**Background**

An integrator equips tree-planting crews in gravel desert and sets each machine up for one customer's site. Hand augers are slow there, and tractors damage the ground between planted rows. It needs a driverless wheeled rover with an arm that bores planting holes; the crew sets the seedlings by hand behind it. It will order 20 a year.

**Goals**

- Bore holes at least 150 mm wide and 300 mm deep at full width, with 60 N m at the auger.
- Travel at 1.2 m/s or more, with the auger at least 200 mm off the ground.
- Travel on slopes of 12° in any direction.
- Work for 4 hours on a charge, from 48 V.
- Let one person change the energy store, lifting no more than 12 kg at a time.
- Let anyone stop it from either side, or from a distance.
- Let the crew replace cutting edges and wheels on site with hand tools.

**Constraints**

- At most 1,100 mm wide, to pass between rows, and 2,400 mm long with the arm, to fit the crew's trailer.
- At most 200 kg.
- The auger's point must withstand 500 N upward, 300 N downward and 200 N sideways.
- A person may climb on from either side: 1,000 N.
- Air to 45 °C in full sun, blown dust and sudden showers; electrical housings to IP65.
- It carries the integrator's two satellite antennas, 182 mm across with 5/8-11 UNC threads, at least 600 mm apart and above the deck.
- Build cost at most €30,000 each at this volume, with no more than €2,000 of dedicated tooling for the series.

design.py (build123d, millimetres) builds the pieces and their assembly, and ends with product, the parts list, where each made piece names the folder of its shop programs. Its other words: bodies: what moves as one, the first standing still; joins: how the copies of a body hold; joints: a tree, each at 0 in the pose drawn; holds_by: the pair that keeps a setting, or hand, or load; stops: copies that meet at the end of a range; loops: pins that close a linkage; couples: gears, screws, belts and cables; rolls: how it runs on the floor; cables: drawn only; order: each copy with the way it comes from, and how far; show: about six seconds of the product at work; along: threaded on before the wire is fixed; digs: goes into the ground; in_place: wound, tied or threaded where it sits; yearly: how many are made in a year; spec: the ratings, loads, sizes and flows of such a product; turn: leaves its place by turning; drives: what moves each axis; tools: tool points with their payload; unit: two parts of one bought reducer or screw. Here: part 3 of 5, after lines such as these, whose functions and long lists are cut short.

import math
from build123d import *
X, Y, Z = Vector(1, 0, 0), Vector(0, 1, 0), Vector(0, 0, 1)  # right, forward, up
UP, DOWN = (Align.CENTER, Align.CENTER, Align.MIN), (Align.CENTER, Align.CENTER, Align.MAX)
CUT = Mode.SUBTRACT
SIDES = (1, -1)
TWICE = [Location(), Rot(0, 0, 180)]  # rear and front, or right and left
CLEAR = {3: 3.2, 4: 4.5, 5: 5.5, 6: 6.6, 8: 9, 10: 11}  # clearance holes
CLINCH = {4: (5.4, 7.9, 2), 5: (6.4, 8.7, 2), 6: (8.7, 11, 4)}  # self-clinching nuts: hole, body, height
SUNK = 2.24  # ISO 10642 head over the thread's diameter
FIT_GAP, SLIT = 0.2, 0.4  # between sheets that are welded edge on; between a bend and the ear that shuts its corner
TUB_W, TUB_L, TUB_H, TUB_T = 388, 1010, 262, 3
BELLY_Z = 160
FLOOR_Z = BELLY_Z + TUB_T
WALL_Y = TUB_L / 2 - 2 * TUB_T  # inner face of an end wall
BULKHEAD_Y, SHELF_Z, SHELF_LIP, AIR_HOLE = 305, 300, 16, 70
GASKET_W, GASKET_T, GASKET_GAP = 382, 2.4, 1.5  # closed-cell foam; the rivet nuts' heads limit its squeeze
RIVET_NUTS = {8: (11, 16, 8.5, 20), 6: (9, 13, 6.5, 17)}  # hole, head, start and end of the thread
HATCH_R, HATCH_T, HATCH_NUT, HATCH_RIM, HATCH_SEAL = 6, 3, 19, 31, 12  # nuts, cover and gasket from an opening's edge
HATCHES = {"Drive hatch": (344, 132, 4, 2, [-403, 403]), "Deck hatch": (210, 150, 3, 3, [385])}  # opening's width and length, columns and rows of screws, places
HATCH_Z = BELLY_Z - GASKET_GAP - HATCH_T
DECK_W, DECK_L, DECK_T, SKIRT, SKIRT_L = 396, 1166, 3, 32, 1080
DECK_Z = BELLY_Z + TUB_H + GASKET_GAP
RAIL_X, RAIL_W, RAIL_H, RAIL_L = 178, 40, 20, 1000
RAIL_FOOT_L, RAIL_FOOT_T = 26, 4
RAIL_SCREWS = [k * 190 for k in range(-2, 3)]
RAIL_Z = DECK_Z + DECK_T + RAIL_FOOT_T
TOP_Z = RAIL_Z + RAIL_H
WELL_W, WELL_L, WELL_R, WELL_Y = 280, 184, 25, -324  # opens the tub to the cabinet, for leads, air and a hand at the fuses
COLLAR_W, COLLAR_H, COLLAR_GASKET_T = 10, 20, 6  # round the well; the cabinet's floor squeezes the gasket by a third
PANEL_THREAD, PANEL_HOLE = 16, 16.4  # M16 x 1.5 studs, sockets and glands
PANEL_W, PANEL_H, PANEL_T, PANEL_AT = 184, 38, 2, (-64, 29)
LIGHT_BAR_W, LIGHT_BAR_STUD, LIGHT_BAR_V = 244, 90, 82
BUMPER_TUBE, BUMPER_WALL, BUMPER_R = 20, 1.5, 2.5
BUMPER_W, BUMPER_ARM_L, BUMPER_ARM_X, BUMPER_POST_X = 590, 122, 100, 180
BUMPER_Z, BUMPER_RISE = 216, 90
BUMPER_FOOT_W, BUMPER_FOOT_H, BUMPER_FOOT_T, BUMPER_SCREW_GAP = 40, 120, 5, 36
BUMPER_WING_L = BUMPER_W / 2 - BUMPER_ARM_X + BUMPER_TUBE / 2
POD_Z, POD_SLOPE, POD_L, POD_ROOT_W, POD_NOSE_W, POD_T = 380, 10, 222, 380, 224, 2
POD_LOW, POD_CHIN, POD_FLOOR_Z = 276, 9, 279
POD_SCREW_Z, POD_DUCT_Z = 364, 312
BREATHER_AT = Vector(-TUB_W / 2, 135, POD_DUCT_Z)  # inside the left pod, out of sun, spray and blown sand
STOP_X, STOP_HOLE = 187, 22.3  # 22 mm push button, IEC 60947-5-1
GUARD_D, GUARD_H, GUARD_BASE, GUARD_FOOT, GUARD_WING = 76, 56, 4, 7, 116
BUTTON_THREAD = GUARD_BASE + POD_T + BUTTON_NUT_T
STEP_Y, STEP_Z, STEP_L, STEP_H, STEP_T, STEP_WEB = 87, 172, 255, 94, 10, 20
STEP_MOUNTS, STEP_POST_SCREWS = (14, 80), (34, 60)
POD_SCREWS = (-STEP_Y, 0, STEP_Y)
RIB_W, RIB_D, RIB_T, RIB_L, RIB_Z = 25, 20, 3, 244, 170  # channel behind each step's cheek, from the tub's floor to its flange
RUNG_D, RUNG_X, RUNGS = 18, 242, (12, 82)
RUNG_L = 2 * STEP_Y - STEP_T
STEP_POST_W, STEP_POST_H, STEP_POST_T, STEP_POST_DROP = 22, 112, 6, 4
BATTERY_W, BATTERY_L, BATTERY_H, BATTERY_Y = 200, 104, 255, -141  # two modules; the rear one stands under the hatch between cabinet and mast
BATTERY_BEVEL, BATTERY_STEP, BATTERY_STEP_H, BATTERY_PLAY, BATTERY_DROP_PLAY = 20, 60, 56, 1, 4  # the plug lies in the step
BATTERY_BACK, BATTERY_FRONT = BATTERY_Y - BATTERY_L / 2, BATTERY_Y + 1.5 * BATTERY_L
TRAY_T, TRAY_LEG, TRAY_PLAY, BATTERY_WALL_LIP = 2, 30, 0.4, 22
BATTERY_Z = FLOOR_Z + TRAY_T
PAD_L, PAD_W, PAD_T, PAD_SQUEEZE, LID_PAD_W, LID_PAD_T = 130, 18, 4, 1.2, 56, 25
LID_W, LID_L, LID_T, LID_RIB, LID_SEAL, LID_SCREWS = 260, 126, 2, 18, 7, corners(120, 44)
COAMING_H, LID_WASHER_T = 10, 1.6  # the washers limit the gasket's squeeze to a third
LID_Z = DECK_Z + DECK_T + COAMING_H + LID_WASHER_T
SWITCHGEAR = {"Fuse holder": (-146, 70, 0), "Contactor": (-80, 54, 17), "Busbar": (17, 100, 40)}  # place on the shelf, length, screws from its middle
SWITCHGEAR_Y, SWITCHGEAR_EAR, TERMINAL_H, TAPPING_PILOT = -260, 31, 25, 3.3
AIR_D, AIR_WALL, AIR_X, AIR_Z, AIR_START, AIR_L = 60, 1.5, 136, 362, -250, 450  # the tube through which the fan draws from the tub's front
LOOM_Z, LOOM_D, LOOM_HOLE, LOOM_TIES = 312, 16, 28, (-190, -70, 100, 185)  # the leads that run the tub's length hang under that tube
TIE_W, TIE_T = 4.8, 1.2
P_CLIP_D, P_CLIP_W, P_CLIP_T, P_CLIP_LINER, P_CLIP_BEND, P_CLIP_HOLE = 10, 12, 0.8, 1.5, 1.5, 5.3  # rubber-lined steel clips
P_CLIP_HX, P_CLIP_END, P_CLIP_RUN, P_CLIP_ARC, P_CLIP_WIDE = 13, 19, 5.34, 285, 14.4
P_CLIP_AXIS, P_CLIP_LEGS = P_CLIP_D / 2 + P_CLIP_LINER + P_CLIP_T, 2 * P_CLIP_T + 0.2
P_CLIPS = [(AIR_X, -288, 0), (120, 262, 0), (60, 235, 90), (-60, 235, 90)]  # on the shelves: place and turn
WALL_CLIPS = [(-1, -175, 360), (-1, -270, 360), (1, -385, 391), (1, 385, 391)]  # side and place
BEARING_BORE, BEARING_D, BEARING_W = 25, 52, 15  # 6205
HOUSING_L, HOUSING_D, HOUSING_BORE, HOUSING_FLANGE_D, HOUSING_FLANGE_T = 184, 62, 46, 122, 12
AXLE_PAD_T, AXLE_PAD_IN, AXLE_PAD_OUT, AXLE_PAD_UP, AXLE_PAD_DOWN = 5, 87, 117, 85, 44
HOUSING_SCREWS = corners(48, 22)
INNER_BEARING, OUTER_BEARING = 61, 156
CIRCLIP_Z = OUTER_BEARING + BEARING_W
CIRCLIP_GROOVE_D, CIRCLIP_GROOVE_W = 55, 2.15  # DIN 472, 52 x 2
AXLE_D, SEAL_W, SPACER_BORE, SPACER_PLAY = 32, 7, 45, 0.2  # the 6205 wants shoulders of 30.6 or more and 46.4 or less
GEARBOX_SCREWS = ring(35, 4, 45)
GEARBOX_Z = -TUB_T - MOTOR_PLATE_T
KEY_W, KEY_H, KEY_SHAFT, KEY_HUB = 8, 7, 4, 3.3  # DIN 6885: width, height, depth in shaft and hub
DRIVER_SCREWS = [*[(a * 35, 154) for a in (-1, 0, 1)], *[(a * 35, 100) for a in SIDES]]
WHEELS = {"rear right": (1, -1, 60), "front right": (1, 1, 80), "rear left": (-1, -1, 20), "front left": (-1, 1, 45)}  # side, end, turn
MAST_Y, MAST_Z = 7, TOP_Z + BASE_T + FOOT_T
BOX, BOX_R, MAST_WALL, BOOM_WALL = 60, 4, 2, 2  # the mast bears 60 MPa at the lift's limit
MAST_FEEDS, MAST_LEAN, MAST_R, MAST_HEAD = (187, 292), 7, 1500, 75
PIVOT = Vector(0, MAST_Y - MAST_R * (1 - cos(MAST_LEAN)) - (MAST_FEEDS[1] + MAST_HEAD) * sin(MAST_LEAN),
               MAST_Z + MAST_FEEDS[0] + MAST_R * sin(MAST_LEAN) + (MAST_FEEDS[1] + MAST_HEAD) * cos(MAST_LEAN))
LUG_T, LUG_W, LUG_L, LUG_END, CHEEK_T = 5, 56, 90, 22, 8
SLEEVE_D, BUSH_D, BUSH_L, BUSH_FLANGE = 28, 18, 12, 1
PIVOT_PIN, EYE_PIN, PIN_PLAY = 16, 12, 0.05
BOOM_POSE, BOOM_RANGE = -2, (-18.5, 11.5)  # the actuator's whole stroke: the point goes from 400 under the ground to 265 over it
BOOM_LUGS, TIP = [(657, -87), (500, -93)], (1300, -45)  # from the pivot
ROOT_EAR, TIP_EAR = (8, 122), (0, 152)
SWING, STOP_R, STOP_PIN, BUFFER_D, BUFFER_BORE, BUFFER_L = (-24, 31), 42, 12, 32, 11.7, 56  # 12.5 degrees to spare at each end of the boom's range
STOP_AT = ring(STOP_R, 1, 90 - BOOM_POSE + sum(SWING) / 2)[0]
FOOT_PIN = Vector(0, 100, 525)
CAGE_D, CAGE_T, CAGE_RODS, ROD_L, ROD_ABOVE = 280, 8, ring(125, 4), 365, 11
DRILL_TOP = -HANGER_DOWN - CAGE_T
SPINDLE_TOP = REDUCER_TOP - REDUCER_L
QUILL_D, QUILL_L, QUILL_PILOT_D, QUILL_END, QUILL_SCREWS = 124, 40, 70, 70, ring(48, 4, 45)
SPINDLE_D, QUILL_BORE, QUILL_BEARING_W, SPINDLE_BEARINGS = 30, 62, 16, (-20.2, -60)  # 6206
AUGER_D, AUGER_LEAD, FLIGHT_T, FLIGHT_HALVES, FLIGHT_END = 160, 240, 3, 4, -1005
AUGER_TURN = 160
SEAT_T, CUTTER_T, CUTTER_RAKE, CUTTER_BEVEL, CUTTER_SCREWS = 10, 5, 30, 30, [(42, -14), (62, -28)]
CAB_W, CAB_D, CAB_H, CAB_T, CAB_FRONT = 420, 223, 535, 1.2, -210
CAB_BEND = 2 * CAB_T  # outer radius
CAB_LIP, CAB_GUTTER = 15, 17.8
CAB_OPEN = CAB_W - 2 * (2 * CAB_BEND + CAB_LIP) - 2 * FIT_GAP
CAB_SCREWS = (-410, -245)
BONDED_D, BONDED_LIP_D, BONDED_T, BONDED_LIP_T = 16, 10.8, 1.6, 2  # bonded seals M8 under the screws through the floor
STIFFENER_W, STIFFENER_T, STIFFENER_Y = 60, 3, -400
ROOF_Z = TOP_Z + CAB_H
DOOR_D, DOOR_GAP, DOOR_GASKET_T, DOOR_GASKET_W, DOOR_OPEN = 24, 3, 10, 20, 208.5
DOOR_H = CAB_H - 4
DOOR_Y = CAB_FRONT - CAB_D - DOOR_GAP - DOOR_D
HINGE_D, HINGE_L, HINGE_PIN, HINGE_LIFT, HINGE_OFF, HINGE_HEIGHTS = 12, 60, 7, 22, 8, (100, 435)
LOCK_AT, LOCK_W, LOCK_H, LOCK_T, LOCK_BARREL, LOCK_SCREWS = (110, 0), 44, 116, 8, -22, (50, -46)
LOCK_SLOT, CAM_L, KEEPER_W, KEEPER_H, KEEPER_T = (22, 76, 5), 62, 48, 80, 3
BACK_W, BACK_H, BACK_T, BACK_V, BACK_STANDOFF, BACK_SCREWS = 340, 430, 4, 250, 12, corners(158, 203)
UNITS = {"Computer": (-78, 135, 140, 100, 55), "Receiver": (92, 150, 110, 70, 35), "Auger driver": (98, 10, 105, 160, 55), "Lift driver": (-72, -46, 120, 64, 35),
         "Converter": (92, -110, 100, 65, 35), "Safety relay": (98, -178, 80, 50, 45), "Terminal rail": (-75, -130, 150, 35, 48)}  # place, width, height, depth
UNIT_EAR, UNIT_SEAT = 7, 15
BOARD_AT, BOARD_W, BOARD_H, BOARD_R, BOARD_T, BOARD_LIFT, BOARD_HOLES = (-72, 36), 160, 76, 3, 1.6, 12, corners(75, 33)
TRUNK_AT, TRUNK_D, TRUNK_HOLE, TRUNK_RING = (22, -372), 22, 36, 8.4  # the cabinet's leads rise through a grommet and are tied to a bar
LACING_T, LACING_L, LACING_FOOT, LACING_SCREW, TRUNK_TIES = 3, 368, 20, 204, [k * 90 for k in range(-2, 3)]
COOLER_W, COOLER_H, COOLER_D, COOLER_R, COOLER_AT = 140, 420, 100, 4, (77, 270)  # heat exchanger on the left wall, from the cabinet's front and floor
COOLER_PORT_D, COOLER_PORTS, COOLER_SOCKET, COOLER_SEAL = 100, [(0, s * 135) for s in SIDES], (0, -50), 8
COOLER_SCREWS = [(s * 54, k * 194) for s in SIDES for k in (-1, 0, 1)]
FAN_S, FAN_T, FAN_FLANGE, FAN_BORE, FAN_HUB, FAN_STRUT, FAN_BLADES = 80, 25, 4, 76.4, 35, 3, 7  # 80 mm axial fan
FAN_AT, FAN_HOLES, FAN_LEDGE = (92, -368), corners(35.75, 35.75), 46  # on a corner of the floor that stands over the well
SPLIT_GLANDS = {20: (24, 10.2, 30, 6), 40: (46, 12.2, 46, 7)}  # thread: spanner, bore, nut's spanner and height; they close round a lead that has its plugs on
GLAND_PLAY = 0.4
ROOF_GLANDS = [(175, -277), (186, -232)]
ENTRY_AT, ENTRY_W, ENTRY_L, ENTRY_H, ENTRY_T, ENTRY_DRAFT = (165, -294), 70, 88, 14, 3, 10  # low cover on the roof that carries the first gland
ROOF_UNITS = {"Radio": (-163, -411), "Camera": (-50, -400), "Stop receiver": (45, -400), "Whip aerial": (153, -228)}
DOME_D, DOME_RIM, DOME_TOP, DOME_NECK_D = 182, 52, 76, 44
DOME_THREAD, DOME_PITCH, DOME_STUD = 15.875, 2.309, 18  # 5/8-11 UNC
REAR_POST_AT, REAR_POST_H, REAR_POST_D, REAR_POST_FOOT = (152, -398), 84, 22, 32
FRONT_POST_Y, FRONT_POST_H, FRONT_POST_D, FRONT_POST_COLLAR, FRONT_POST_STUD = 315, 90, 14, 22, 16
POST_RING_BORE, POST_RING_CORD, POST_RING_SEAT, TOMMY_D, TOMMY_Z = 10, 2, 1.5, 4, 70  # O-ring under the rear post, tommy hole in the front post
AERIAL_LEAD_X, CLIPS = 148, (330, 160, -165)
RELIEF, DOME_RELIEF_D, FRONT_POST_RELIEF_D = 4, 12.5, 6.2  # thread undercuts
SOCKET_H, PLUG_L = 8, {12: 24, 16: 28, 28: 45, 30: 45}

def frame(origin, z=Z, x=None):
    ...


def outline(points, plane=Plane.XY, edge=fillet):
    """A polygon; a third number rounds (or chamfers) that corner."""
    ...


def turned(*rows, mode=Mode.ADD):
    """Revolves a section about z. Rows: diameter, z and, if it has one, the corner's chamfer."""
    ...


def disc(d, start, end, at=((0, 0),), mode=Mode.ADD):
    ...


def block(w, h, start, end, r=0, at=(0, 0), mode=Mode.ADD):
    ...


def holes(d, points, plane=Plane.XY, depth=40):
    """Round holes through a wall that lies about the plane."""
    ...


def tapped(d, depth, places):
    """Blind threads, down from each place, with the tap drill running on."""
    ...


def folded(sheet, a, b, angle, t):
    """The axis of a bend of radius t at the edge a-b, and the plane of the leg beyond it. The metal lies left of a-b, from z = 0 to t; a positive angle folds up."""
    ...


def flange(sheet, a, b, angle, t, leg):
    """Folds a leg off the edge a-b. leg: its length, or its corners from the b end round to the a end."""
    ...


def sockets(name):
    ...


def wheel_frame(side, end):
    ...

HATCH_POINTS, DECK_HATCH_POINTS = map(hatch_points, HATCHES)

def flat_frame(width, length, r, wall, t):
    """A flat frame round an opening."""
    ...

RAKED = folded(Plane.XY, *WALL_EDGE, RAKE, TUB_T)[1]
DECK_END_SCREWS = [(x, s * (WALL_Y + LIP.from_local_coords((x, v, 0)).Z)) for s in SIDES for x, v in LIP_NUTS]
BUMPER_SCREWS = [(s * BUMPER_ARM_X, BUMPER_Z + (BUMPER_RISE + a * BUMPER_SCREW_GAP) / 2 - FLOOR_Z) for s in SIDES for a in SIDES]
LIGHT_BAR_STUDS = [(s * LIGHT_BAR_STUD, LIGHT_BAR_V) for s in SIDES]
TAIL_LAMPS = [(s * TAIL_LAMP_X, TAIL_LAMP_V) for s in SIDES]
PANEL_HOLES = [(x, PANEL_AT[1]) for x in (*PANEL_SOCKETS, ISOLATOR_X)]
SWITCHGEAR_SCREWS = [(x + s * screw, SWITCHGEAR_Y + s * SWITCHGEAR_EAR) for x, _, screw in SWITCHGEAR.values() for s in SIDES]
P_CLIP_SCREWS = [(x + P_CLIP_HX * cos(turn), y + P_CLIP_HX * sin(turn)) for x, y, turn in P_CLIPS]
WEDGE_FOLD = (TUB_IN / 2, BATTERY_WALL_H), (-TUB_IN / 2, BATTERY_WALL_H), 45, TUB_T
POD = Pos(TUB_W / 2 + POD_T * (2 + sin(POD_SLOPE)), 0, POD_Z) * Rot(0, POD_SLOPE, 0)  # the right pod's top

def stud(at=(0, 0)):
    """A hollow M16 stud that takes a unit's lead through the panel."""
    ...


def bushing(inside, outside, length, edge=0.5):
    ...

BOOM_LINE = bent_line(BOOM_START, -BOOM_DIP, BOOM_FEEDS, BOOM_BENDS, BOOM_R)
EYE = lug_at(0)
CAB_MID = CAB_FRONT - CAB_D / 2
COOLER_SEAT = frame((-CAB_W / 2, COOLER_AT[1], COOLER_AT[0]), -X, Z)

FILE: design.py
def cabinet_end(way, openings, window):
    """Roof or floor, with the lip and the gutter that meet the door's gasket. Ears on the sheet and on its lip shut the corners to a weld's gap."""
    wide, front, back = CAB_W / 2 - CAB_T - FIT_GAP, CAB_D / 2 - CAB_T - FIT_GAP, CAB_BEND - CAB_D / 2
    gutter, fold, ear = CAB_OPEN / 2, CAB_OPEN / 2 + CAB_BEND, CAB_LIP + CAB_BEND - FIT_GAP
    edge = [(fold + SLIT, back), (fold + SLIT, -front), (wide, -front, CAB_T - FIT_GAP), (wide, front, CAB_T - FIT_GAP)]
    lip_edge = [(fold, ear), (gutter + SLIT, ear), (gutter + SLIT, CAB_LIP)]
    with BuildPart() as end:
        extrude(outline(edge + [(-x, *rest) for x, *rest in edge[::-1]]), CAB_T, dir=Z)
        for d, points in openings:
            holes(d, [(x, y - CAB_MID) for x, y in points])
        extrude(outline([(x, y - CAB_MID, r) for x, y, r in window]), CAB_T, dir=Z, mode=CUT)
        lip = flange(Plane.XY, (-fold, back), (fold, back), way * 90, CAB_T, [(-u, v) for u, v in lip_edge] + lip_edge[::-1])
        flange(lip, (gutter, CAB_LIP), (-gutter, CAB_LIP), -way * 90, CAB_T, CAB_GUTTER)
    return end.part


FAN_SCREWS = [(FAN_AT[0] + x, FAN_AT[1] + y) for x, y in FAN_HOLES]


def make_cabinet_floor():  # cooled air and a hand pass its window; the leads have a grommet
    side, back, front, x, y = WELL_W / 2, WELL_Y - WELL_L / 2, WELL_Y + WELL_L / 2, TRUNK_AT[0] - TRUNK_HOLE, FAN_AT[1] + FAN_LEDGE
    return cabinet_end(1, [(CLEAR[8], [(s * RAIL_X, v) for s in SIDES for v in CAB_SCREWS]), (FAN_BORE, [FAN_AT]), (CLEAR[4], FAN_SCREWS), (TRUNK_HOLE, [TRUNK_AT])],
                       [(-side, back, WELL_R), (x, back, 5), (x, y, 5), (side, y, WELL_R), (side, front, WELL_R), (-side, front, WELL_R)])


def make_cabinet_roof():
    window = [(ENTRY_AT[0] + a * (ENTRY_W / 2 - 5), ENTRY_AT[1] + b * (ENTRY_L / 2 - 5), 3) for a, b in ((1, -1), (1, 1), (-1, 1), (-1, -1))]
    return cabinet_end(-1, [(20 + GLAND_PLAY, ROOF_GLANDS[1:]), (PANEL_HOLE, ROOF_UNITS.values()), (CLEAR[8], [REAR_POST_AT])], window)


def make_entry_cover():  # bonded over a window in the roof
    with BuildPart() as cover:
        with BuildSketch():
            RectangleRounded(ENTRY_W, ENTRY_L, 8)
        extrude(amount=ENTRY_H, taper=ENTRY_DRAFT)
        block(ENTRY_W - 10, ENTRY_L - 10, 0, ENTRY_H - ENTRY_T, 3, mode=CUT)
        holes(20 + GLAND_PLAY, [(ROOF_GLANDS[0][0] - ENTRY_AT[0], ROOF_GLANDS[0][1] - ENTRY_AT[1])])
    return cover.part


def make_heat_exchanger():  # takes the cabinet's air in at the top and gives it back below; the outside air passes its louvres; core and fans are left out
    with BuildPart() as cooler:
        block(COOLER_W, COOLER_H, GASKET_GAP, COOLER_D)
        fillet(cooler.edges().filter_by(Axis.Y).group_by(Axis.Z)[-1], COOLER_R)
        disc(10, 0, GASKET_GAP, COOLER_SCREWS)  # bosses that limit the gasket's squeeze
        disc(5, 0, 12, COOLER_SCREWS, CUT)
        for _, v in COOLER_PORTS:
            for k in range(-4, 5):
                block(2 * math.sqrt((COOLER_PORT_D / 2 - 4) ** 2 - (k * 10) ** 2), 6, 0, 12, at=(0, v + k * 10), mode=CUT)
                block(COOLER_W - 30, 6, COOLER_D - 12, COOLER_D, at=(0, v + k * 12), mode=CUT)
        sockets("Heat exchanger")
    return cooler.part


def make_exchanger_gasket():
    return flat_frame(COOLER_W - 2 * COOLER_SEAL, COOLER_H - 2 * COOLER_SEAL, 2, COOLER_SEAL, GASKET_T)


STIFFENED = [point for point in ROOF_UNITS.values() if abs(point[1] - STIFFENER_Y) < STIFFENER_W / 2]


def make_roof_stiffener():  # carries the rear post and the roof's units
    with BuildPart() as strip:
        block(CAB_W - 2 * CAB_T - 2 * FIT_GAP, STIFFENER_W, 0, STIFFENER_T, 3)
        for d, points in ((PANEL_HOLE, STIFFENED), (CLEAR[8], [REAR_POST_AT])):
            holes(d, [(x, y - STIFFENER_Y) for x, y in points])
    return strip.part


def make_door():
    edges = [(a * (CAB_W / 2 - CAB_BEND), b * (DOOR_H / 2 - CAB_BEND)) for a, b in ((1, -1), (1, 1), (-1, 1), (-1, -1))]
    ear, leg = CAB_T - FIT_GAP, DOOR_D - CAB_BEND  # the flanges run on past their bends and meet at a weld's gap
    with BuildPart() as door:
        extrude(outline(edges), CAB_T, dir=Z)
        with BuildSketch():
            with Locations((LOCK_AT[0], LOCK_AT[1] + LOCK_SLOT[2])):
                RectangleRounded(*LOCK_SLOT[:2], 4)
        extrude(amount=CAB_T, mode=CUT)
        holes(CLINCH[4][0], [(LOCK_AT[0], LOCK_AT[1] + v) for v in LOCK_SCREWS])
        for k in range(4):
            wide = math.dist(edges[k - 1], edges[k]) / 2 + ear
            flange(Plane.XY, edges[k - 1], edges[k], -90, CAB_T, [(-wide, ear), (-wide, leg), (wide, leg), (wide, ear)])
    return door.part


def make_door_gasket():  # soft polyurethane foam, squeezed by a third on the gutter's edge
    with BuildPart() as gasket:
        block(CAB_W - DOOR_GASKET_W, CAB_H - DOOR_GASKET_W, 0, DOOR_GASKET_T, 8)
        block(CAB_W - 3 * DOOR_GASKET_W, CAB_H - 3 * DOOR_GASKET_W, 0, DOOR_GASKET_T, 4, mode=CUT)
    return gasket.part


def make_keeper():
    with BuildPart() as keeper:
        block(KEEPER_W, KEEPER_H, 0, KEEPER_T, 3)
    return keeper.part


CAM_DEPTH = DOOR_D + DOOR_GAP + CAB_T + KEEPER_T + 0.05


def make_lock():
    with BuildPart() as lock:
        with BuildSketch():
            SlotOverall(LOCK_H, LOCK_W, rotation=90)
        extrude(amount=LOCK_T)
        fillet(lock.edges().group_by(Axis.Z)[-1], 2.5)
        block(26, 36, LOCK_T - 1.5, LOCK_T, 6, (0, 18), CUT)  # push pad
        disc(20, 0.2 - CAM_DEPTH, 0, [(0, LOCK_BARREL)])
        disc(14.1, -CAM_DEPTH, LOCK_T, [(0, LOCK_BARREL)], CUT)
        disc(24.2, 3, LOCK_T, [(0, LOCK_BARREL)], CUT)
        holes(CLEAR[4], [(0, v) for v in LOCK_SCREWS])
        disc(8, 3, LOCK_T, [(0, v) for v in LOCK_SCREWS], CUT)
    return lock.part


def make_lock_cam():
    with BuildPart() as cam:
        disc(24, 3.1, LOCK_T)
        block(2, 10, LOCK_T - 3, LOCK_T, mode=CUT)  # keyway
        disc(14, -CAM_DEPTH, 3.1)
        block(29, 18, -CAM_DEPTH - 3, -CAM_DEPTH, 3, (5.5, 0))
        tongue = [(9, 0), (1, 0), (-9, -4), (-9, -7), (1, -3), (9, -3)]  # its leading edge is a ramp that draws the door in
        extrude(outline([(y, z - CAM_DEPTH) for y, z in tongue], Plane.YZ.offset(14)), CAM_L - 14, dir=X)
    return cam.part


def hinge_ridge(way):
    """The welding ridge of a hinge's half."""
    extrude(outline([(0, 0), (HINGE_OFF, way * 4), (HINGE_OFF, way * 9), (0, way * 5.5)]), HINGE_L / 2 - 4, dir=Z * -way)


def make_hinge_pin():
    with BuildPart() as half:
        hinge_ridge(1)
        turned((0, -HINGE_L / 2), (HINGE_D, -HINGE_L / 2, 3), (HINGE_D, 0), (HINGE_PIN, 0), (HINGE_PIN, HINGE_LIFT, 1), (0, HINGE_LIFT))
    return half.part


def make_hinge_barrel():
    with BuildPart() as half:
        hinge_ridge(-1)
        turned((0, 0), (HINGE_D, 0), (HINGE_D, HINGE_L / 2, 3), (0, HINGE_L / 2))
        disc(HINGE_PIN + 0.2, 0, HINGE_LIFT + 1, mode=CUT)
    return half.part


UNIT_SCREWS = [(u + s * (w / 2 + UNIT_EAR), v) for u, v, w, _, _ in UNITS.values() for s in SIDES]
BOARD_SCREWS = [(BOARD_AT[0] + x, BOARD_AT[1] + y) for x, y in BOARD_HOLES]
LACING_SCREWS = [(TRUNK_AT[0], s * LACING_SCREW) for s in SIDES]
BOARD_STANDOFF_HOLE, STANDOFF_FLOOR = 4.2, 2.5
LACING_H = CAB_FRONT - BACK_STANDOFF - BACK_T - TRUNK_AT[1] - TRUNK_D / 2


def make_back_plate():  # whole behind the drivers and the converter, whose heat it spreads
    with BuildPart() as plate:
        block(BACK_W, BACK_H, 0, BACK_T, 5)
        for u, v, w, h, *_ in (UNITS["Computer"], UNITS["Receiver"], UNITS["Safety relay"], (*BOARD_AT, BOARD_W, BOARD_H)):
            block(w - 2 * UNIT_SEAT, h - 2 * UNIT_SEAT, 0, BACK_T, 6, (u, v), CUT)
        holes(CLEAR[6], BACK_SCREWS)
        holes(4, UNIT_SCREWS + LACING_SCREWS)
        holes(BOARD_STANDOFF_HOLE, BOARD_SCREWS)
    return plate.part


def make_lacing_bar():  # stands off the back plate, in front of the plugs
    half, leg = TRUNK_D / 2, LACING_H - 4 * LACING_T
    with BuildPart() as bar:
        block(TRUNK_D, LACING_L, 0, LACING_T)
        for s in SIDES:
            post = flange(Plane.XY, (s * half, s * LACING_L / 2), (-s * half, s * LACING_L / 2), 90, LACING_T, leg)
            flange(post, (half, leg), (-half, leg), -90, LACING_T, LACING_FOOT)
        holes(CLEAR[4], [(0, v) for _, v in LACING_SCREWS], Plane.XY.offset(LACING_H), 10)
    return bar.part


def make_control_board():
    with BuildPart() as board:
        block(BOARD_W, BOARD_H, 0, BOARD_T, BOARD_R)
        holes(CLEAR[3], BOARD_HOLES)
    return board.part


def cased_unit(name, fins):
    _, _, w, h, depth = UNITS[name]
    with BuildPart() as unit:
        block(w + 4 * UNIT_EAR, h, 0, 2, 3)
        holes(CLEAR[4], [(s * (w / 2 + UNIT_EAR), 0) for s in SIDES])
        block(w, h, 2, depth, 4)
        for k in range(fins):
            for s in SIDES:
                block(w + 2, 12, 8 + k * 8, 12 + k * 8, at=(0, s * h / 2), mode=CUT)
        sockets(name)
    return unit.part


def make_computer():
    return cased_unit("Computer", 5)


def make_receiver():
    return cased_unit("Receiver", 0)


def make_auger_driver():
    return cased_unit("Auger driver", 5)


def make_lift_driver():
    return cased_unit("Lift driver", 3)


def make_converter():
    return cased_unit("Converter", 3)


def make_safety_relay():
    return cased_unit("Safety relay", 0)


def make_fan_frame():  # from its outlet
    with BuildPart() as fan:
        for z in (0, FAN_T - FAN_FLANGE):
            block(FAN_S, FAN_S, z, z + FAN_FLANGE, 3.5)
        disc(FAN_S - 0.4, 0, FAN_T)
        disc(7.5, 0, FAN_T, FAN_HOLES)
        disc(FAN_BORE, 0, FAN_T, mode=CUT)
        for d in (64, 50):  # finger guard
            turned((d - 2, 0), (d, 0), (d, 2), (d - 2, 2))
        disc(FAN_HUB, 0, FAN_STRUT)
        block(FAN_BORE + 1, 4, 0, FAN_STRUT)
        block(4, FAN_BORE + 1, 0, FAN_STRUT)
        disc(4.3, 0, FAN_T, FAN_HOLES, CUT)
    return fan.part


def make_fan_rotor():  # flat blades
    low, high = FAN_STRUT + 0.4, FAN_T - 0.5
    with BuildPart() as rotor:
        disc(FAN_HUB, low, high)
        with PolarLocations(FAN_BORE / 3, FAN_BLADES), Locations((0, 0, (low + high) / 2)):
            Box(FAN_BORE / 2 - FAN_HUB / 2 + 3, 1.2, 22, rotation=(40, 0, 0))
        disc(FAN_BORE - 2, low, high, mode=Mode.INTERSECT)
    return rotor.part


TERMINALS = [-66 + k * 12 for k in range(12)]


def make_terminal_rail():  # 35 mm rail, EN 60715, with fused terminals
    _, _, w, h, depth = UNITS["Terminal rail"]
    with BuildPart() as rail:
        block(w + 4 * UNIT_EAR, h, 0, 7.5)
        block(w + 4 * UNIT_EAR, h - 10, 2, 7.5, mode=CUT)
        holes(CLEAR[4], [(s * (w / 2 + UNIT_EAR), 0) for s in SIDES])
        for x in TERMINALS:
            block(11.4, 64, 7.5, depth, at=(x, 0))
    return rail.part


def make_radio():
    with BuildPart() as radio:
        block(92, 44, 0, 62, 4)
        block(88, 22, 62, 98, 4, (-2, -11))
        stud()
    return radio.part


def make_camera():
    with BuildPart() as camera:
        block(108, 50, 0, 46, 5)
        with Locations(frame((26, -25, 24), -Y)):
            Cylinder(17, 6, align=UP)
        with Locations(frame((26, -31, 24), -Y)):
            Cylinder(12, 3, align=DOWN, mode=CUT)  # lens hood
        stud()
    return camera.part


def make_stop_receiver():
    with BuildPart() as receiver:
        block(72, 54, 0, 46, 4)
        block(54, 18, 46, 90, 6, (8, -12))
        stud()
    return receiver.part


def make_whip_aerial():
    with BuildPart() as whip:
        turned((0, 0), (28, 0), (28, 8), (12, 40), (4, 44), (4, 130), (7, 132), (7, 190), (3, 192), (3, 420, 1), (0, 420))
        stud()
    return whip.part


def make_antenna_base():
    with BuildPart() as base:
        revolve(outline([(DOME_THREAD / 2, 0), (DOME_NECK_D / 2, 0, 2), (DOME_NECK_D / 2 + 12, 26, 20), (DOME_D / 2, DOME_RIM - 8, 4), (DOME_D / 2, DOME_RIM), (DOME_D / 2 - 4, DOME_RIM),
                         (DOME_D / 2 - 8, DOME_RIM - 4), (45, DOME_RIM - 4), (45, DOME_RIM + 8), (0, DOME_RIM + 8), (0, DOME_STUD + 3), (DOME_THREAD / 2, DOME_STUD + 3)],
                         Plane.XZ), Axis.Z)
        block(16, 16, -17, 30, 3, (0, 32))  # elbow of the coaxial socket
        sockets("Antenna base")
    return base.part

def make_antenna_radome():
    with BuildPart() as dome:
        with BuildSketch(Plane.XZ):
            with BuildLine():
                for inset in (0, 3):
                    EllipticalCenterArc((0, DOME_RIM), DOME_D / 2 - inset, DOME_TOP - DOME_RIM - inset, start_angle=0, arc_size=90)
                Line((DOME_D / 2 - 3, DOME_RIM), (DOME_D / 2, DOME_RIM))
                Line((0, DOME_TOP - 3), (0, DOME_TOP))
            make_face()
        revolve(axis=Axis.Z)
    return dome.part


def dome_stud(z):
    """The 5/8-11 stud with its undercut, from the shoulder at z."""
    return (DOME_RELIEF_D, z), (DOME_RELIEF_D, z + RELIEF), (DOME_THREAD, z + RELIEF), (DOME_THREAD, z + DOME_STUD, 1.7), (0, z + DOME_STUD)


REAR_POST_THREAD = 18


def make_rear_post():
    with BuildPart() as post:
        recess = POST_RING_BORE + 2 * POST_RING_CORD
        turned((0, POST_RING_SEAT), (recess, POST_RING_SEAT), (recess, 0), (REAR_POST_FOOT, 0), (REAR_POST_FOOT, 4), (REAR_POST_D + 2, 22),
               (REAR_POST_D, REAR_POST_H, 0.5), *dome_stud(REAR_POST_H))
        tapped(8, REAR_POST_THREAD, [frame((0, 0, 0), -Z)])
    return post.part


def make_front_post():
    with BuildPart() as post:
        turned((0, -FRONT_POST_STUD), (8, -FRONT_POST_STUD, 1), (8, -RELIEF), (FRONT_POST_RELIEF_D, -RELIEF), (FRONT_POST_RELIEF_D, 0), (FRONT_POST_D, 0),
               (FRONT_POST_D, FRONT_POST_H - 10),
               (FRONT_POST_COLLAR, FRONT_POST_H - 5), (FRONT_POST_COLLAR, FRONT_POST_H, 0.5), *dome_stud(FRONT_POST_H))
        holes(TOMMY_D, [(0, TOMMY_Z)], Plane.YZ)
    return post.part


# ---------------------------------------------------------------- standard parts
CAP_HEAD = {4: (7, 3), 5: (8.5, 4), 6: (10, 5), 8: (13, 6), 10: (16, 8)}  # ISO 4762: head, key
BUTTON_HEAD = {3: (5.7, 2), 4: (7.6, 2.5), 5: (9.5, 3), 6: (10.5, 4), 8: (14, 5), 10: (17.5, 6)}  # ISO 7380: head, key


def hexagon(across, start, end, mode=Mode.ADD):
    with BuildSketch(Plane.XY.offset(start), mode=Mode.PRIVATE) as flat:
        RegularPolygon(across / 2, 6, major_radius=False)
    extrude(flat.sketch, end - start, mode=mode)


def cap_screw(d, length):
    head, key = CAP_HEAD[d]
    with BuildPart() as screw:
        turned((0, -length), (d, -length, 0.5), (d, 0), (head, 0), (head, d, d / 10), (0, d))
        hexagon(key, d * 0.45, d, CUT)
    return screw.part


def button_screw(d, length):
    head, key = BUTTON_HEAD[d]
    with BuildPart() as screw:
        turned((0, -length), (d, -length, 0.4), (d, 0), (head, 0), (head, d * 0.1), (head * 0.88, d * 0.28), (key * 1.3, d * 0.55), (0, d * 0.55))
        hexagon(key, d * 0.2, d, CUT)
    return screw.part


def sunk_screw(d, length):
    with BuildPart() as screw:
        turned((0, -length), (d, -length, 0.5), (d, -(SUNK - 1) * d / 2), (SUNK * d, 0), (0, 0))
        hexagon(BUTTON_HEAD[d][1], -d * 0.44, 0, CUT)
    return screw.part


def hex_bolt(d, length, across, head):
    with BuildPart() as bolt:
        turned((0, -length), (d, -length, 0.6), (d, 0), (0, 0))
        hexagon(across, 0, head)
    return bolt.part


def make_stop_pin():  # ISO 8734, about its middle
    half = BOX / 2 + LUG_T
    with BuildPart() as dowel:
        turned((0, -half), (STOP_PIN + 0.02, -half, 0.5), (STOP_PIN + 0.02, half, 0.5), (0, half))
    return dowel.part


def spring_pin(d, length, wall):  # ISO 8752, about its middle
    with BuildPart() as part:
        turned((d - 2 * wall, -length / 2), (d, -length / 2, wall / 2), (d, length / 2, wall / 2), (d - 2 * wall, length / 2))
        block(0.12 * d, d, -length / 2, length / 2, at=(0, -d / 2), mode=CUT)
    return part.part


def tapping_screw(length):
    with BuildPart() as screw:
        turned((0, -length), (0.8, -length), (4.2, 3.4 - length), (4.2, 0), (8, 0), (8, 2), (5.2, 3.5), (0, 3.5))
    return screw.part


def nut(d, across, height, collar=0):
    with BuildPart() as part:
        hexagon(across, 0, height)
        if collar:
            disc(across * 0.94, height, height + collar)
        holes(d, [(0, 0)], depth=60)
    return part.part


def washer(inside, outside, t):
    with BuildPart() as part:
        turned((inside, 0), (outside, 0), (outside, t), (inside, t))
    return part.part


def clinch_nut(d):
    hole, body, height = CLINCH[d]
    with BuildPart() as part:
        turned((d, -0.9), (hole, -0.9), (hole, 0), (body, 0), (body, height), (d, height))
    return part.part


def rivet_nut(d):  # closed at its end, so no water runs along the screw into the tub
    hole, head, start, end = RIVET_NUTS[d]
    with BuildPart() as part:
        turned((d, -end), (0, -end), (0, -end - 2), (hole, -end - 2, 0.5), (hole, -TUB_T - 2.5), (hole + 3, -TUB_T - 2.5, 0.8), (hole + 3, -TUB_T), (hole, -TUB_T),
               (hole, 0), (head, 0), (head, GASKET_GAP), (d + 1, GASKET_GAP), (d + 1, -start), (d, -start))
    return part.part


def threaded_rod(d, start, end):
    with BuildPart() as rod:
        turned((0, start), (d, start, 0.6), (d, end, 0.6), (0, end))
    return rod.part


def make_plate_standoff():
    with BuildPart() as part:
        disc(CLINCH[6][0], 0, BACK_STANDOFF)
        disc(6, STANDOFF_FLOOR, BACK_STANDOFF, mode=CUT)
    return part.part


def make_post_ring():
    with BuildPart() as part:
        Torus((POST_RING_BORE + POST_RING_CORD) / 2, POST_RING_CORD / 2)
    return part.part


def make_cable_clip():
    with BuildPart() as clip:
        block(16, 16, 0, 1.4, 2)
        block(8, 8, 0, 8)
        holes(5.2, [(0, RAIL_FOOT_T)], Plane.XZ)
    return clip.part


def make_p_clip_band():
    r, b = P_CLIP_D / 2 + P_CLIP_LINER + P_CLIP_T / 2, P_CLIP_BEND + P_CLIP_T / 2  # to the middle of the band: the loop, the upper leg's bend
    zl, zu = r + P_CLIP_T / 2, 1.5 * P_CLIP_T + 0.2
    fall = math.asin((zl - zu - b) / (r + b))
    xb = (r + b) * math.cos(fall)
    deg = math.degrees(fall)
    with BuildPart() as band:
        with BuildLine(Plane.XZ) as path:
            Line((P_CLIP_END, P_CLIP_T / 2), (0, P_CLIP_T / 2))
            CenterArc((0, zl), r, -90, -270 - deg)
            CenterArc((xb, zu + b), b, 180 - deg, 90 + deg)
            Line((xb, zu), (P_CLIP_END, zu))
        with BuildSketch(Plane(origin=(P_CLIP_END, 0, P_CLIP_T / 2), x_dir=(0, 1, 0), z_dir=(-1, 0, 0))):
            Rectangle(P_CLIP_W, P_CLIP_T)
        sweep(path=path.line)
        with Locations((P_CLIP_HX, 0)):
            Cylinder(P_CLIP_HOLE / 2, 10, mode=Mode.SUBTRACT)
        fillet(band.edges().filter_by(Axis.Z).group_by(Axis.X)[-1], 0.4 * P_CLIP_W)  # the legs' rounded ends
    return band.part


def make_p_clip_liner():
    r = P_CLIP_D / 2 + P_CLIP_LINER  # the band's inside
    zl = r + P_CLIP_T
    with BuildPart() as liner:
        with BuildSketch(Plane.YZ) as channel:  # a channel that grips the band's edges
            with Locations((0, (P_CLIP_T + P_CLIP_LINER - 0.8) / 2)):
                Rectangle(P_CLIP_WIDE, P_CLIP_T + P_CLIP_LINER + 0.8)
            with Locations((0, P_CLIP_T / 2)):
                Rectangle(P_CLIP_W + 0.1, P_CLIP_T + 0.1, mode=Mode.SUBTRACT)
            with Locations((0, -0.5)):
                Rectangle(P_CLIP_W - 4, 1.2, mode=Mode.SUBTRACT)
        extrude(amount=P_CLIP_RUN)
        revolve(channel.sketch, axis=Axis((0, 0, zl), (0, 1, 0)), revolution_arc=P_CLIP_ARC)
        split(bisect_by=Plane.XY)  # the screw presses the lips flat on the face below
    return liner.part


def make_loom_tie():  # round the air tube and, beyond its spacer, round the leads
    drop = AIR_Z - LOOM_Z
    with BuildPart() as tie:
        block(8, drop, -TIE_W / 2, TIE_W / 2, at=(0, -drop / 2))
        for d, v in ((AIR_D, 0), (LOOM_D, -drop)):
            disc(d + 2 * TIE_T, -TIE_W / 2, TIE_W / 2, [(0, v)])
            holes(d, [(0, v)])
    return tie.part


def make_trunk_tie():  # round the lacing bar and the leads; drawn at its fullest
    with BuildPart() as tie:
        for t, mode in ((TIE_T, Mode.ADD), (0, CUT)):
            r, back = TRUNK_D / 2 + t, TRUNK_D / 2 + LACING_T + t
            disc(2 * r, -TIE_W / 2, TIE_W / 2, mode=mode)
            block(2 * r, back, -TIE_W / 2, TIE_W / 2, at=(0, back / 2), mode=mode)
        block(8, 6, -4, 4, at=(0, TRUNK_D / 2 + LACING_T + 3))
    return tie.part


def make_bearing_inner():
    return bushing(BEARING_BORE, 33.6, BEARING_W, 0.6)


def make_bearing_outer():
    return bushing(34.2, BEARING_D, BEARING_W, 0.6)


def make_spindle_inner():
    return bushing(SPINDLE_D, 40.3, QUILL_BEARING_W, 1)


def make_spindle_outer():
    return bushing(40.9, QUILL_BORE, QUILL_BEARING_W, 1)


def shaft_seal(land, outside):
    with BuildPart() as seal:
        turned((outside, 0, 0.5), (outside, SEAL_W, 0.5), (outside - 5, SEAL_W), (outside - 5, 2), (land + 4.5, 2), (land + 4.5, 6.5), (land + 3, 6.5),
               (land, 5), (land + 2.5, 2), (land, 0.6), (land + 3, 0))
    return seal.part


def shaft_circlip(groove, width, t):
    with BuildPart() as clip:
        with BuildSketch():
            with Locations((0, 0.2 * width)):
                Circle(groove / 2 + 0.8 * width)
            with Locations((0, -groove / 2 - 1)):
                RectangleRounded(10, 5, 1.5)  # lugs
            Circle(groove / 2, mode=CUT)
            Rectangle(3.3, groove, align=(Align.CENTER, Align.MAX), mode=CUT)
        extrude(amount=t)
    return clip.part


def make_bore_circlip():
    with BuildPart() as clip:
        with BuildSketch():
            Circle(CIRCLIP_GROOVE_D / 2)
            with Locations((0, -0.9)):
                Circle(CIRCLIP_GROOVE_D / 2 - 3.8, mode=CUT)
            with Locations((0, -23)):
                RectangleRounded(17, 5, 2)  # lugs
            Rectangle(7.6, CIRCLIP_GROOVE_D, align=(Align.CENTER, Align.MAX), mode=CUT)
        extrude(amount=2)
    return clip.part


def parallel_key(length):
    with BuildPart() as part:
        with BuildSketch():
            SlotOverall(length, KEY_W)
        extrude(amount=KEY_H)
    return part.part


def make_bush():
    with BuildPart() as bush:
        turned((PIVOT_PIN, BUSH_FLANGE, 0.5), (24, BUSH_FLANGE), (24, 0), (BUSH_D, 0), (BUSH_D, BUSH_FLANGE - BUSH_L, 0.4), (PIVOT_PIN, BUSH_FLANGE - BUSH_L))
    return bush.part


def grommet(hole, bore, t):
    with BuildPart() as part:
        turned((bore, 2, 0.8), (hole + 4, 2, 0.8), (hole + 4, 0), (hole, 0), (hole, -t), (hole + 2, -t), (hole + 2, -t - 2, 0.8), (bore, -t - 2, 0.8))
    return part.part


def make_washer_lip():  # stands proud of its steel ring on both faces, so the screw squeezes it by a fifth
    proud = (BONDED_LIP_T - BONDED_T) / 2
    with BuildPart() as lip:
        turned((8, -proud), (BONDED_LIP_D, -proud), (BONDED_LIP_D, BONDED_T + proud), (8, BONDED_T + proud))
    return lip.part


GLAND_H = 25


def make_gland():
    with BuildPart() as gland:
        turned((0, -8), (PANEL_THREAD, -8), (PANEL_THREAD, 0), (15.2, 0), (15.2, 5.5), (21.2, 5.5), (21.2, GLAND_H, 3), (0, GLAND_H))
        hexagon(19, 0, 3.5)
        holes(10.2, [(0, 0)], depth=2 * GLAND_H)
    return gland.part


def split_gland(d):  # its two halves are drawn as one
    across, bore, _, nut_t = SPLIT_GLANDS[d]
    with BuildPart() as gland:
        turned((0, -nut_t - 4), (d, -nut_t - 4, 0.8), (d, 0), (across - 1, 0), (across - 1, GLAND_H, 3), (0, GLAND_H))
        hexagon(across, 0, 5)
        holes(bore, [(0, 0)], depth=2 * GLAND_H)
    return gland.part


def gland_nut(d):
    return nut(d, *SPLIT_GLANDS[d][2:])


def plug(d):
    with BuildPart() as part:
        turned((0, 1 - SOCKET_H), (d, 1 - SOCKET_H, 0.6), (d, 0), (d + 4, 0), (d + 4, 10, 1), (d, 10), (d - 3, PLUG_L[d]), (0, PLUG_L[d]))
    return part.part


# ---------------------------------------------------------------- where the copies stand
def within(frames, *places):
    return [f * p for f in frames for p in places]


def at(points, z=0, way=Z):
    return [frame((*p, z), way, X) for p in points]


def cheeks(place, inside=BOX / 2, t=LUG_T):
    """A pair of plates, one on each side of the boom's plane."""
    return [place * frame((x, 0, 0), X, Y) for x in (inside, -inside - t)]


def key_place(shaft, z):
    return frame((shaft / 2 - KEY_SHAFT, 0, z), X, Z)


AXLES = [wheel_frame(side, end) for side, end, _ in WHEELS.values()]
HUBS = [axle * Rot(0, 0, turn) for axle, (_, _, turn) in zip(AXLES, WHEELS.values())]
WALLS = within(TWICE, frame((0, -WALL_Y, FLOOR_Z), -Y, X))
FASCIAS = within(WALLS, RAKED.location)
BUMPER_FACE = -WALL_Y - TUB_T - BUMPER_FOOT_T
BUMPER_Y = BUMPER_FACE - BUMPER_ARM_L - BUMPER_TUBE / 2
PODS = within(TWICE, POD)
STOPS = within(PODS, Pos(STOP_X, 0, POD_T + GUARD_BASE))
STEP_CHEEKS = within(TWICE, *[frame((TUB_W / 2, s * STEP_Y + STEP_T / 2, STEP_Z), -Y, X) for s in SIDES])
STEP_POSTS = within(TWICE, *[frame((TUB_W / 2 + STEP_L, s * STEP_Y, STEP_Z), X, Y) for s in SIDES])
STEP_RUNGS = within(TWICE, *[frame((TUB_W / 2 + RUNG_X, 0, STEP_Z + v), Y, X) for v in RUNGS])
RAIL_POINTS = [(s * RAIL_X, y) for s in SIDES for y in RAIL_SCREWS]
LEAN = Pos(PIVOT) * Rot(MAST_LEAN, 0, 0)
BOOM = Pos(PIVOT) * Rot(BOOM_POSE, 0, 0)
HINGE = (BOOM * Pos(0, *TIP)).position
LIFT = frame(FOOT_PIN, EYE - FOOT_PIN, X)
SPARE_EYES = [(BOOM * Pos(0, *point)).position for point in (ROOT_EAR, BOOM_LUGS[1], (TIP[0] + TIP_EAR[0], TIP[1] + TIP_EAR[1]))]
PIVOT_PINS, EYE_PINS = ([frame(p + X * (BOX / 2 + LUG_T), -X, Y) for p in points] for points in ((PIVOT, HINGE), (EYE, *SPARE_EYES)))
LOAD_PIN = frame(FOOT_PIN - X * (BOX / 2 + LUG_T), X, Y)
BOOM_ROOT = BOOM * frame(BOOM_LINE[0] @ 0, -(BOOM_LINE[0] % 0), X)
BOOM_TIP = BOOM * frame(BOOM_LINE[-1] @ 1, BOOM_LINE[-1] % 1, X)
SWING_STOP = (BOOM * Pos(0, *TIP) * Pos(0, *STOP_AT)).position
HEAD = Pos(HINGE)
DRILL, QUILL = HEAD * Pos(0, 0, DRILL_TOP), HEAD * Pos(0, 0, SPINDLE_TOP)
CROSS_Z = SPINDLE_TOP - QUILL_L - CAGE_T
SPIN = HEAD * Rot(0, 0, AUGER_TURN)
SPINDLE = SPIN * Pos(0, 0, SPINDLE_TOP)
SEATS = within([SPIN * Pos(0, 0, FLIGHT_END - 1)], *within(TWICE, Rot(CUTTER_RAKE, 0, 0)))
SHELL = frame((0, CAB_FRONT, TOP_Z), -Y, X)
DOOR = frame((0, DOOR_Y + CAB_T, TOP_Z + CAB_H / 2), -Y, X)
LOCK = DOOR * Pos(*LOCK_AT, CAB_T)
BACK = SHELL * Pos(0, BACK_V, BACK_STANDOFF)
BOARD = BACK * Pos(*BOARD_AT, BOARD_LIFT)
DOMES = [Pos(*REAR_POST_AT, ROOF_Z + REAR_POST_H), Pos(RAIL_X, FRONT_POST_Y, TOP_Z + FRONT_POST_H)]
CAB_POINTS = [(s * RAIL_X, y) for s in SIDES for y in CAB_SCREWS]
DECK_HATCH_Z = DECK_Z + DECK_T + GASKET_GAP
FAN = frame((*FAN_AT, TOP_Z + CAB_T + FAN_T), -Z, X)  # blows the tub's air up along the back plate
BATTERY_WALL = frame((0, BATTERY_FRONT + BATTERY_PLAY + TUB_T, FLOOR_Z), -Y, X)
LID = Pos(0, BATTERY_Y, LID_Z)
COOLER = SHELL * COOLER_SEAT
P_CLIP_PLACES = [Pos(x, y, SHELF_Z) * Rot(0, 0, turn) for x, y, turn in P_CLIPS]
CLIP_PLACES = {"Deck-1": at([(AERIAL_LEAD_X, y) for y in CLIPS], DECK_Z + DECK_T),
               "Tub-1": [frame((s * (TUB_W / 2 - TUB_T), y, z), X * -s, Z) for s, y, z in WALL_CLIPS],
               "Mast-1": [frame((-BOX / 2, MAST_Y + 12, 630), -X, Y), LEAN * frame((-BOX / 2, 12, -350), -X, Y)],
               "Cabinet shell-1": [frame((AERIAL_LEAD_X + 22, CAB_FRONT, 660), Y, X)],
               "Roof stiffener-1": [frame((0, STIFFENER_Y + 21, ROOF_Z - CAB_T - STIFFENER_T), -Z, Y)]}

PLACES = {
    "Tub": [Pos(0, 0, BELLY_Z)],
    "Rear wall": WALLS[:1],
    "Front wall": WALLS[1:],
    "Bulkhead": within(TWICE, frame((0, -BULKHEAD_Y, FLOOR_Z), -Y, X)),
    "Battery wall": [BATTERY_WALL],
    "Rivet nut": at(RAIL_POINTS, BELLY_Z + TUB_H),
    "Cover nut": [*at(HATCH_POINTS, BELLY_Z, -Z), *at(DECK_END_SCREWS, BELLY_Z + TUB_H), *at(DECK_HATCH_POINTS, DECK_Z + DECK_T)],
    "Drive hatch": [Pos(0, y, HATCH_Z) for y in HATCHES["Drive hatch"][-1]],
    "Drive gasket": [Pos(0, y, BELLY_Z - (GASKET_GAP + GASKET_T) / 2) for y in HATCHES["Drive hatch"][-1]],
    "Deck hatch": [Pos(0, y, DECK_HATCH_Z) for y in HATCHES["Deck hatch"][-1]],
    "Deck hatch gasket": [Pos(0, y, DECK_HATCH_Z - (GASKET_GAP + GASKET_T) / 2) for y in HATCHES["Deck hatch"][-1]],
    "Cover screw": [*at(HATCH_POINTS, HATCH_Z, -Z), *at(DECK_END_SCREWS, DECK_Z + DECK_T), *at(DECK_HATCH_POINTS, DECK_HATCH_Z + HATCH_T)],
    "Bumper nut": within(WALLS, *at(BUMPER_SCREWS, 0, -Z)),
    "Bumper foot": within(TWICE, *[frame((s * BUMPER_ARM_X, BUMPER_FACE + BUMPER_FOOT_T, BUMPER_Z + BUMPER_RISE / 2), -Y, X) for s in SIDES]),
    "Bumper arm": within(TWICE, *[frame((s * BUMPER_ARM_X, BUMPER_FACE - BUMPER_ARM_L / 2, BUMPER_Z + up), -Y, -Z) for s in SIDES for up in (0, BUMPER_RISE)]),
    "Bumper bar": within(TWICE, frame((0, BUMPER_Y, BUMPER_Z), X, Y)),
    "Bumper post": within(TWICE, *[frame((s * BUMPER_POST_X, BUMPER_Y, BUMPER_Z + BUMPER_RISE / 2), Z, Y) for s in SIDES]),
    "Bumper wing": within(TWICE, *[frame((s * (BUMPER_W - BUMPER_WING_L) / 2, BUMPER_Y, BUMPER_Z + BUMPER_RISE), X, Y) for s in SIDES]),
    "Tube plug": within(TWICE, *[frame((s * x, BUMPER_Y, BUMPER_Z + up), X * s * way, Y) for s in SIDES
                                 for x, up, way in ((BUMPER_W / 2, 0, 1), (BUMPER_W / 2, BUMPER_RISE, 1), (BUMPER_W / 2 - BUMPER_WING_L, BUMPER_RISE, -1))]),
    "Bumper screw": within(WALLS, *at(BUMPER_SCREWS, TUB_T + BUMPER_FOOT_T)),
    "Panel plate": [FASCIAS[0] * Pos(*PANEL_AT, TUB_T)],
    **{name: within(FASCIAS[:1], *at(PANEL_HOLES[:1], TUB_T + PANEL_T)) for name in ("Charging inlet", "Inlet cap")},
    **{name: within(FASCIAS[:1], *at(PANEL_HOLES[1:3], TUB_T + PANEL_T)) for name in ("Panel socket", "Socket cap")},
    "Reset button": within(FASCIAS[:1], *at(PANEL_HOLES[3:4], TUB_T + PANEL_T)),
    "Isolator": within(FASCIAS[:1], *at(PANEL_HOLES[-1:])),
    "Light bar": within(FASCIAS, Pos(0, LIGHT_BAR_V, TUB_T)),
    "Tail lamp": within(FASCIAS[:1], *at(TAIL_LAMPS, TUB_T)),
    "Panel nut": [*within(FASCIAS[:1], *at(PANEL_HOLES[-1:], TUB_T + PANEL_T), *at(PANEL_HOLES[:-1] + TAIL_LAMPS, 0, -Z)), *within(FASCIAS, *at(LIGHT_BAR_STUDS, 0, -Z))],
    "Pod": PODS,
    "Pod floor": within(TWICE, Pos(0, 0, POD_FLOOR_Z)),
    "Pod nut": within(TWICE, *[frame((TUB_W / 2 + POD_T, y, POD_SCREW_Z), X) for y in POD_SCREWS]),
    "Pod screw": within(TWICE, *[frame((TUB_W / 2 - TUB_T - RIB_T * bool(y), y, POD_SCREW_Z), -X) for y in POD_SCREWS]),
    "Pod gland nut": within(TWICE, frame((TUB_W / 2 - TUB_T, 0, POD_DUCT_Z), -X)),
    "Pressure vent": [frame(BREATHER_AT, -X, Y)],
    "Vent nut": [frame(BREATHER_AT + X * TUB_T, X, Z)],
    "Stop guard": within(STOPS, Pos(0, 0, -GUARD_BASE)),
    "Stop button": STOPS,
    **{name: within(STOPS, Pos(0, 0, -BUTTON_THREAD)) for name in ("Stop button nut", "Stop contacts")},
    "Step cheek": STEP_CHEEKS,
    "Step post": STEP_POSTS,
    "Step rung": STEP_RUNGS,
    "Rung screw": within(STEP_RUNGS, *[frame(Z * s * (RUNG_L / 2 + STEP_T), Z * s) for s in SIDES]),
    "Post screw": within(STEP_POSTS, *at([(0, v) for v in STEP_POST_SCREWS], STEP_POST_T)),
    "Step rib": within(TWICE, *[frame((TUB_W / 2 - TUB_T, s * STEP_Y, RIB_Z), Z, Y) for s in SIDES]),
    "Step screw": within(STEP_CHEEKS, *[frame((-TUB_T - RIB_T, v, STEP_T / 2), -X) for v in STEP_MOUNTS]),
    "Battery tray": [Pos(0, BATTERY_BACK, FLOOR_Z)],
    "Battery pad": [BATTERY_WALL * folded(Plane.XY, *WEDGE_FOLD)[1].location * Pos(BATTERY_STEP / 2, BATTERY_WALL_LIP / 2, TUB_T)],
    "Battery": [Pos(0, BATTERY_Y + k * BATTERY_L, BATTERY_Z) for k in range(2)],
    "Battery coaming": [Pos(0, BATTERY_Y, DECK_Z + DECK_T)],
    "Battery gasket": [LID * Pos(0, 0, -(LID_WASHER_T + GASKET_T) / 2)],
    "Battery hatch": [LID],
    "Lid pad": [LID * Pos(BATTERY_STEP / 2, 0, -LID_PAD_T)],
    "Lid washer": within([LID], *at(LID_SCREWS, -LID_WASHER_T)),
    "Lid screw": within([LID], *at(LID_SCREWS, LID_T)),
    **{name: [Pos(x, SWITCHGEAR_Y, SHELF_Z)] for name, (x, _, _) in SWITCHGEAR.items()},
    **{f"P-clip {part}": P_CLIP_PLACES for part in ("band", "liner")},
    "Tapping screw": [*at(SWITCHGEAR_SCREWS, SHELF_Z + 4), *at(P_CLIP_SCREWS, SHELF_Z + P_CLIP_LEGS)],
    "Air tube": [frame((AIR_X, AIR_START, AIR_Z), Y)],
    "Fan hood": [Pos(*FAN_AT, TOP_Z)],
    "Loom tie": [frame((AIR_X, y, AIR_Z), -Y, X) for y in LOOM_TIES],
    "Loom grommet": [BATTERY_WALL * frame((AIR_X, LOOM_Z - FLOOR_Z, 0), -Z)],
    "Deck gasket": [Pos(0, 0, DECK_Z - (GASKET_GAP + GASKET_T) / 2)],
    "Deck": [Pos(0, 0, DECK_Z)],
    "Duct sleeve": [Pos(0, WELL_Y, DECK_Z + DECK_T)],
    "Duct gasket": [Pos(0, WELL_Y, TOP_Z + 0.5 - COLLAR_GASKET_T)],
    "Cable clip": [place for places in CLIP_PLACES.values() for place in places],
    "Rail foot": at(RAIL_POINTS, DECK_Z + DECK_T),
    "Rail": [Pos(s * RAIL_X, 0, RAIL_Z) for s in SIDES],
    "Rail screw": at(RAIL_POINTS, TOP_Z),

    "Axle housing": AXLES,
    "Axle pad": [axle if side == end else axle * Pos(0, 0, AXLE_PAD_T) * Rot(0, 180, 0) for axle, (side, end, _) in zip(AXLES, WHEELS.values())],
    "Housing screw": within(AXLES, *at(HOUSING_SCREWS, AXLE_PAD_T + HOUSING_FLANGE_T)),
    "Motor plate": within(AXLES, Pos(0, 0, GEARBOX_Z)),
    "Gearbox screw": within(AXLES, *at(GEARBOX_SCREWS, -TUB_T)),
    **{name: AXLES for name in ("Wheel gearbox", "Wheel motor", "Wheel stator", "Wheel rotor", "Wheel brake", "Wheel encoder", "Wheel driver")},
    "Wheel carrier": HUBS,
    "Driver screw": within(AXLES, *at(DRIVER_SCREWS)),
    "Axle": HUBS,
    **{f"Bearing {part} ring": within(AXLES, Pos(0, 0, INNER_BEARING), Pos(0, 0, OUTER_BEARING)) for part in ("inner", "outer")},
    "Bearing spacer": within(AXLES, Pos(0, 0, INNER_BEARING + BEARING_W)),
    "Bore circlip": within(AXLES, Pos(0, 0, CIRCLIP_Z)),
    "Axle seal": within(AXLES, frame((0, 0, HOUSING_L - 1), -Z)),
    "Seal sleeve": within(HUBS, Pos(0, 0, CIRCLIP_Z)),
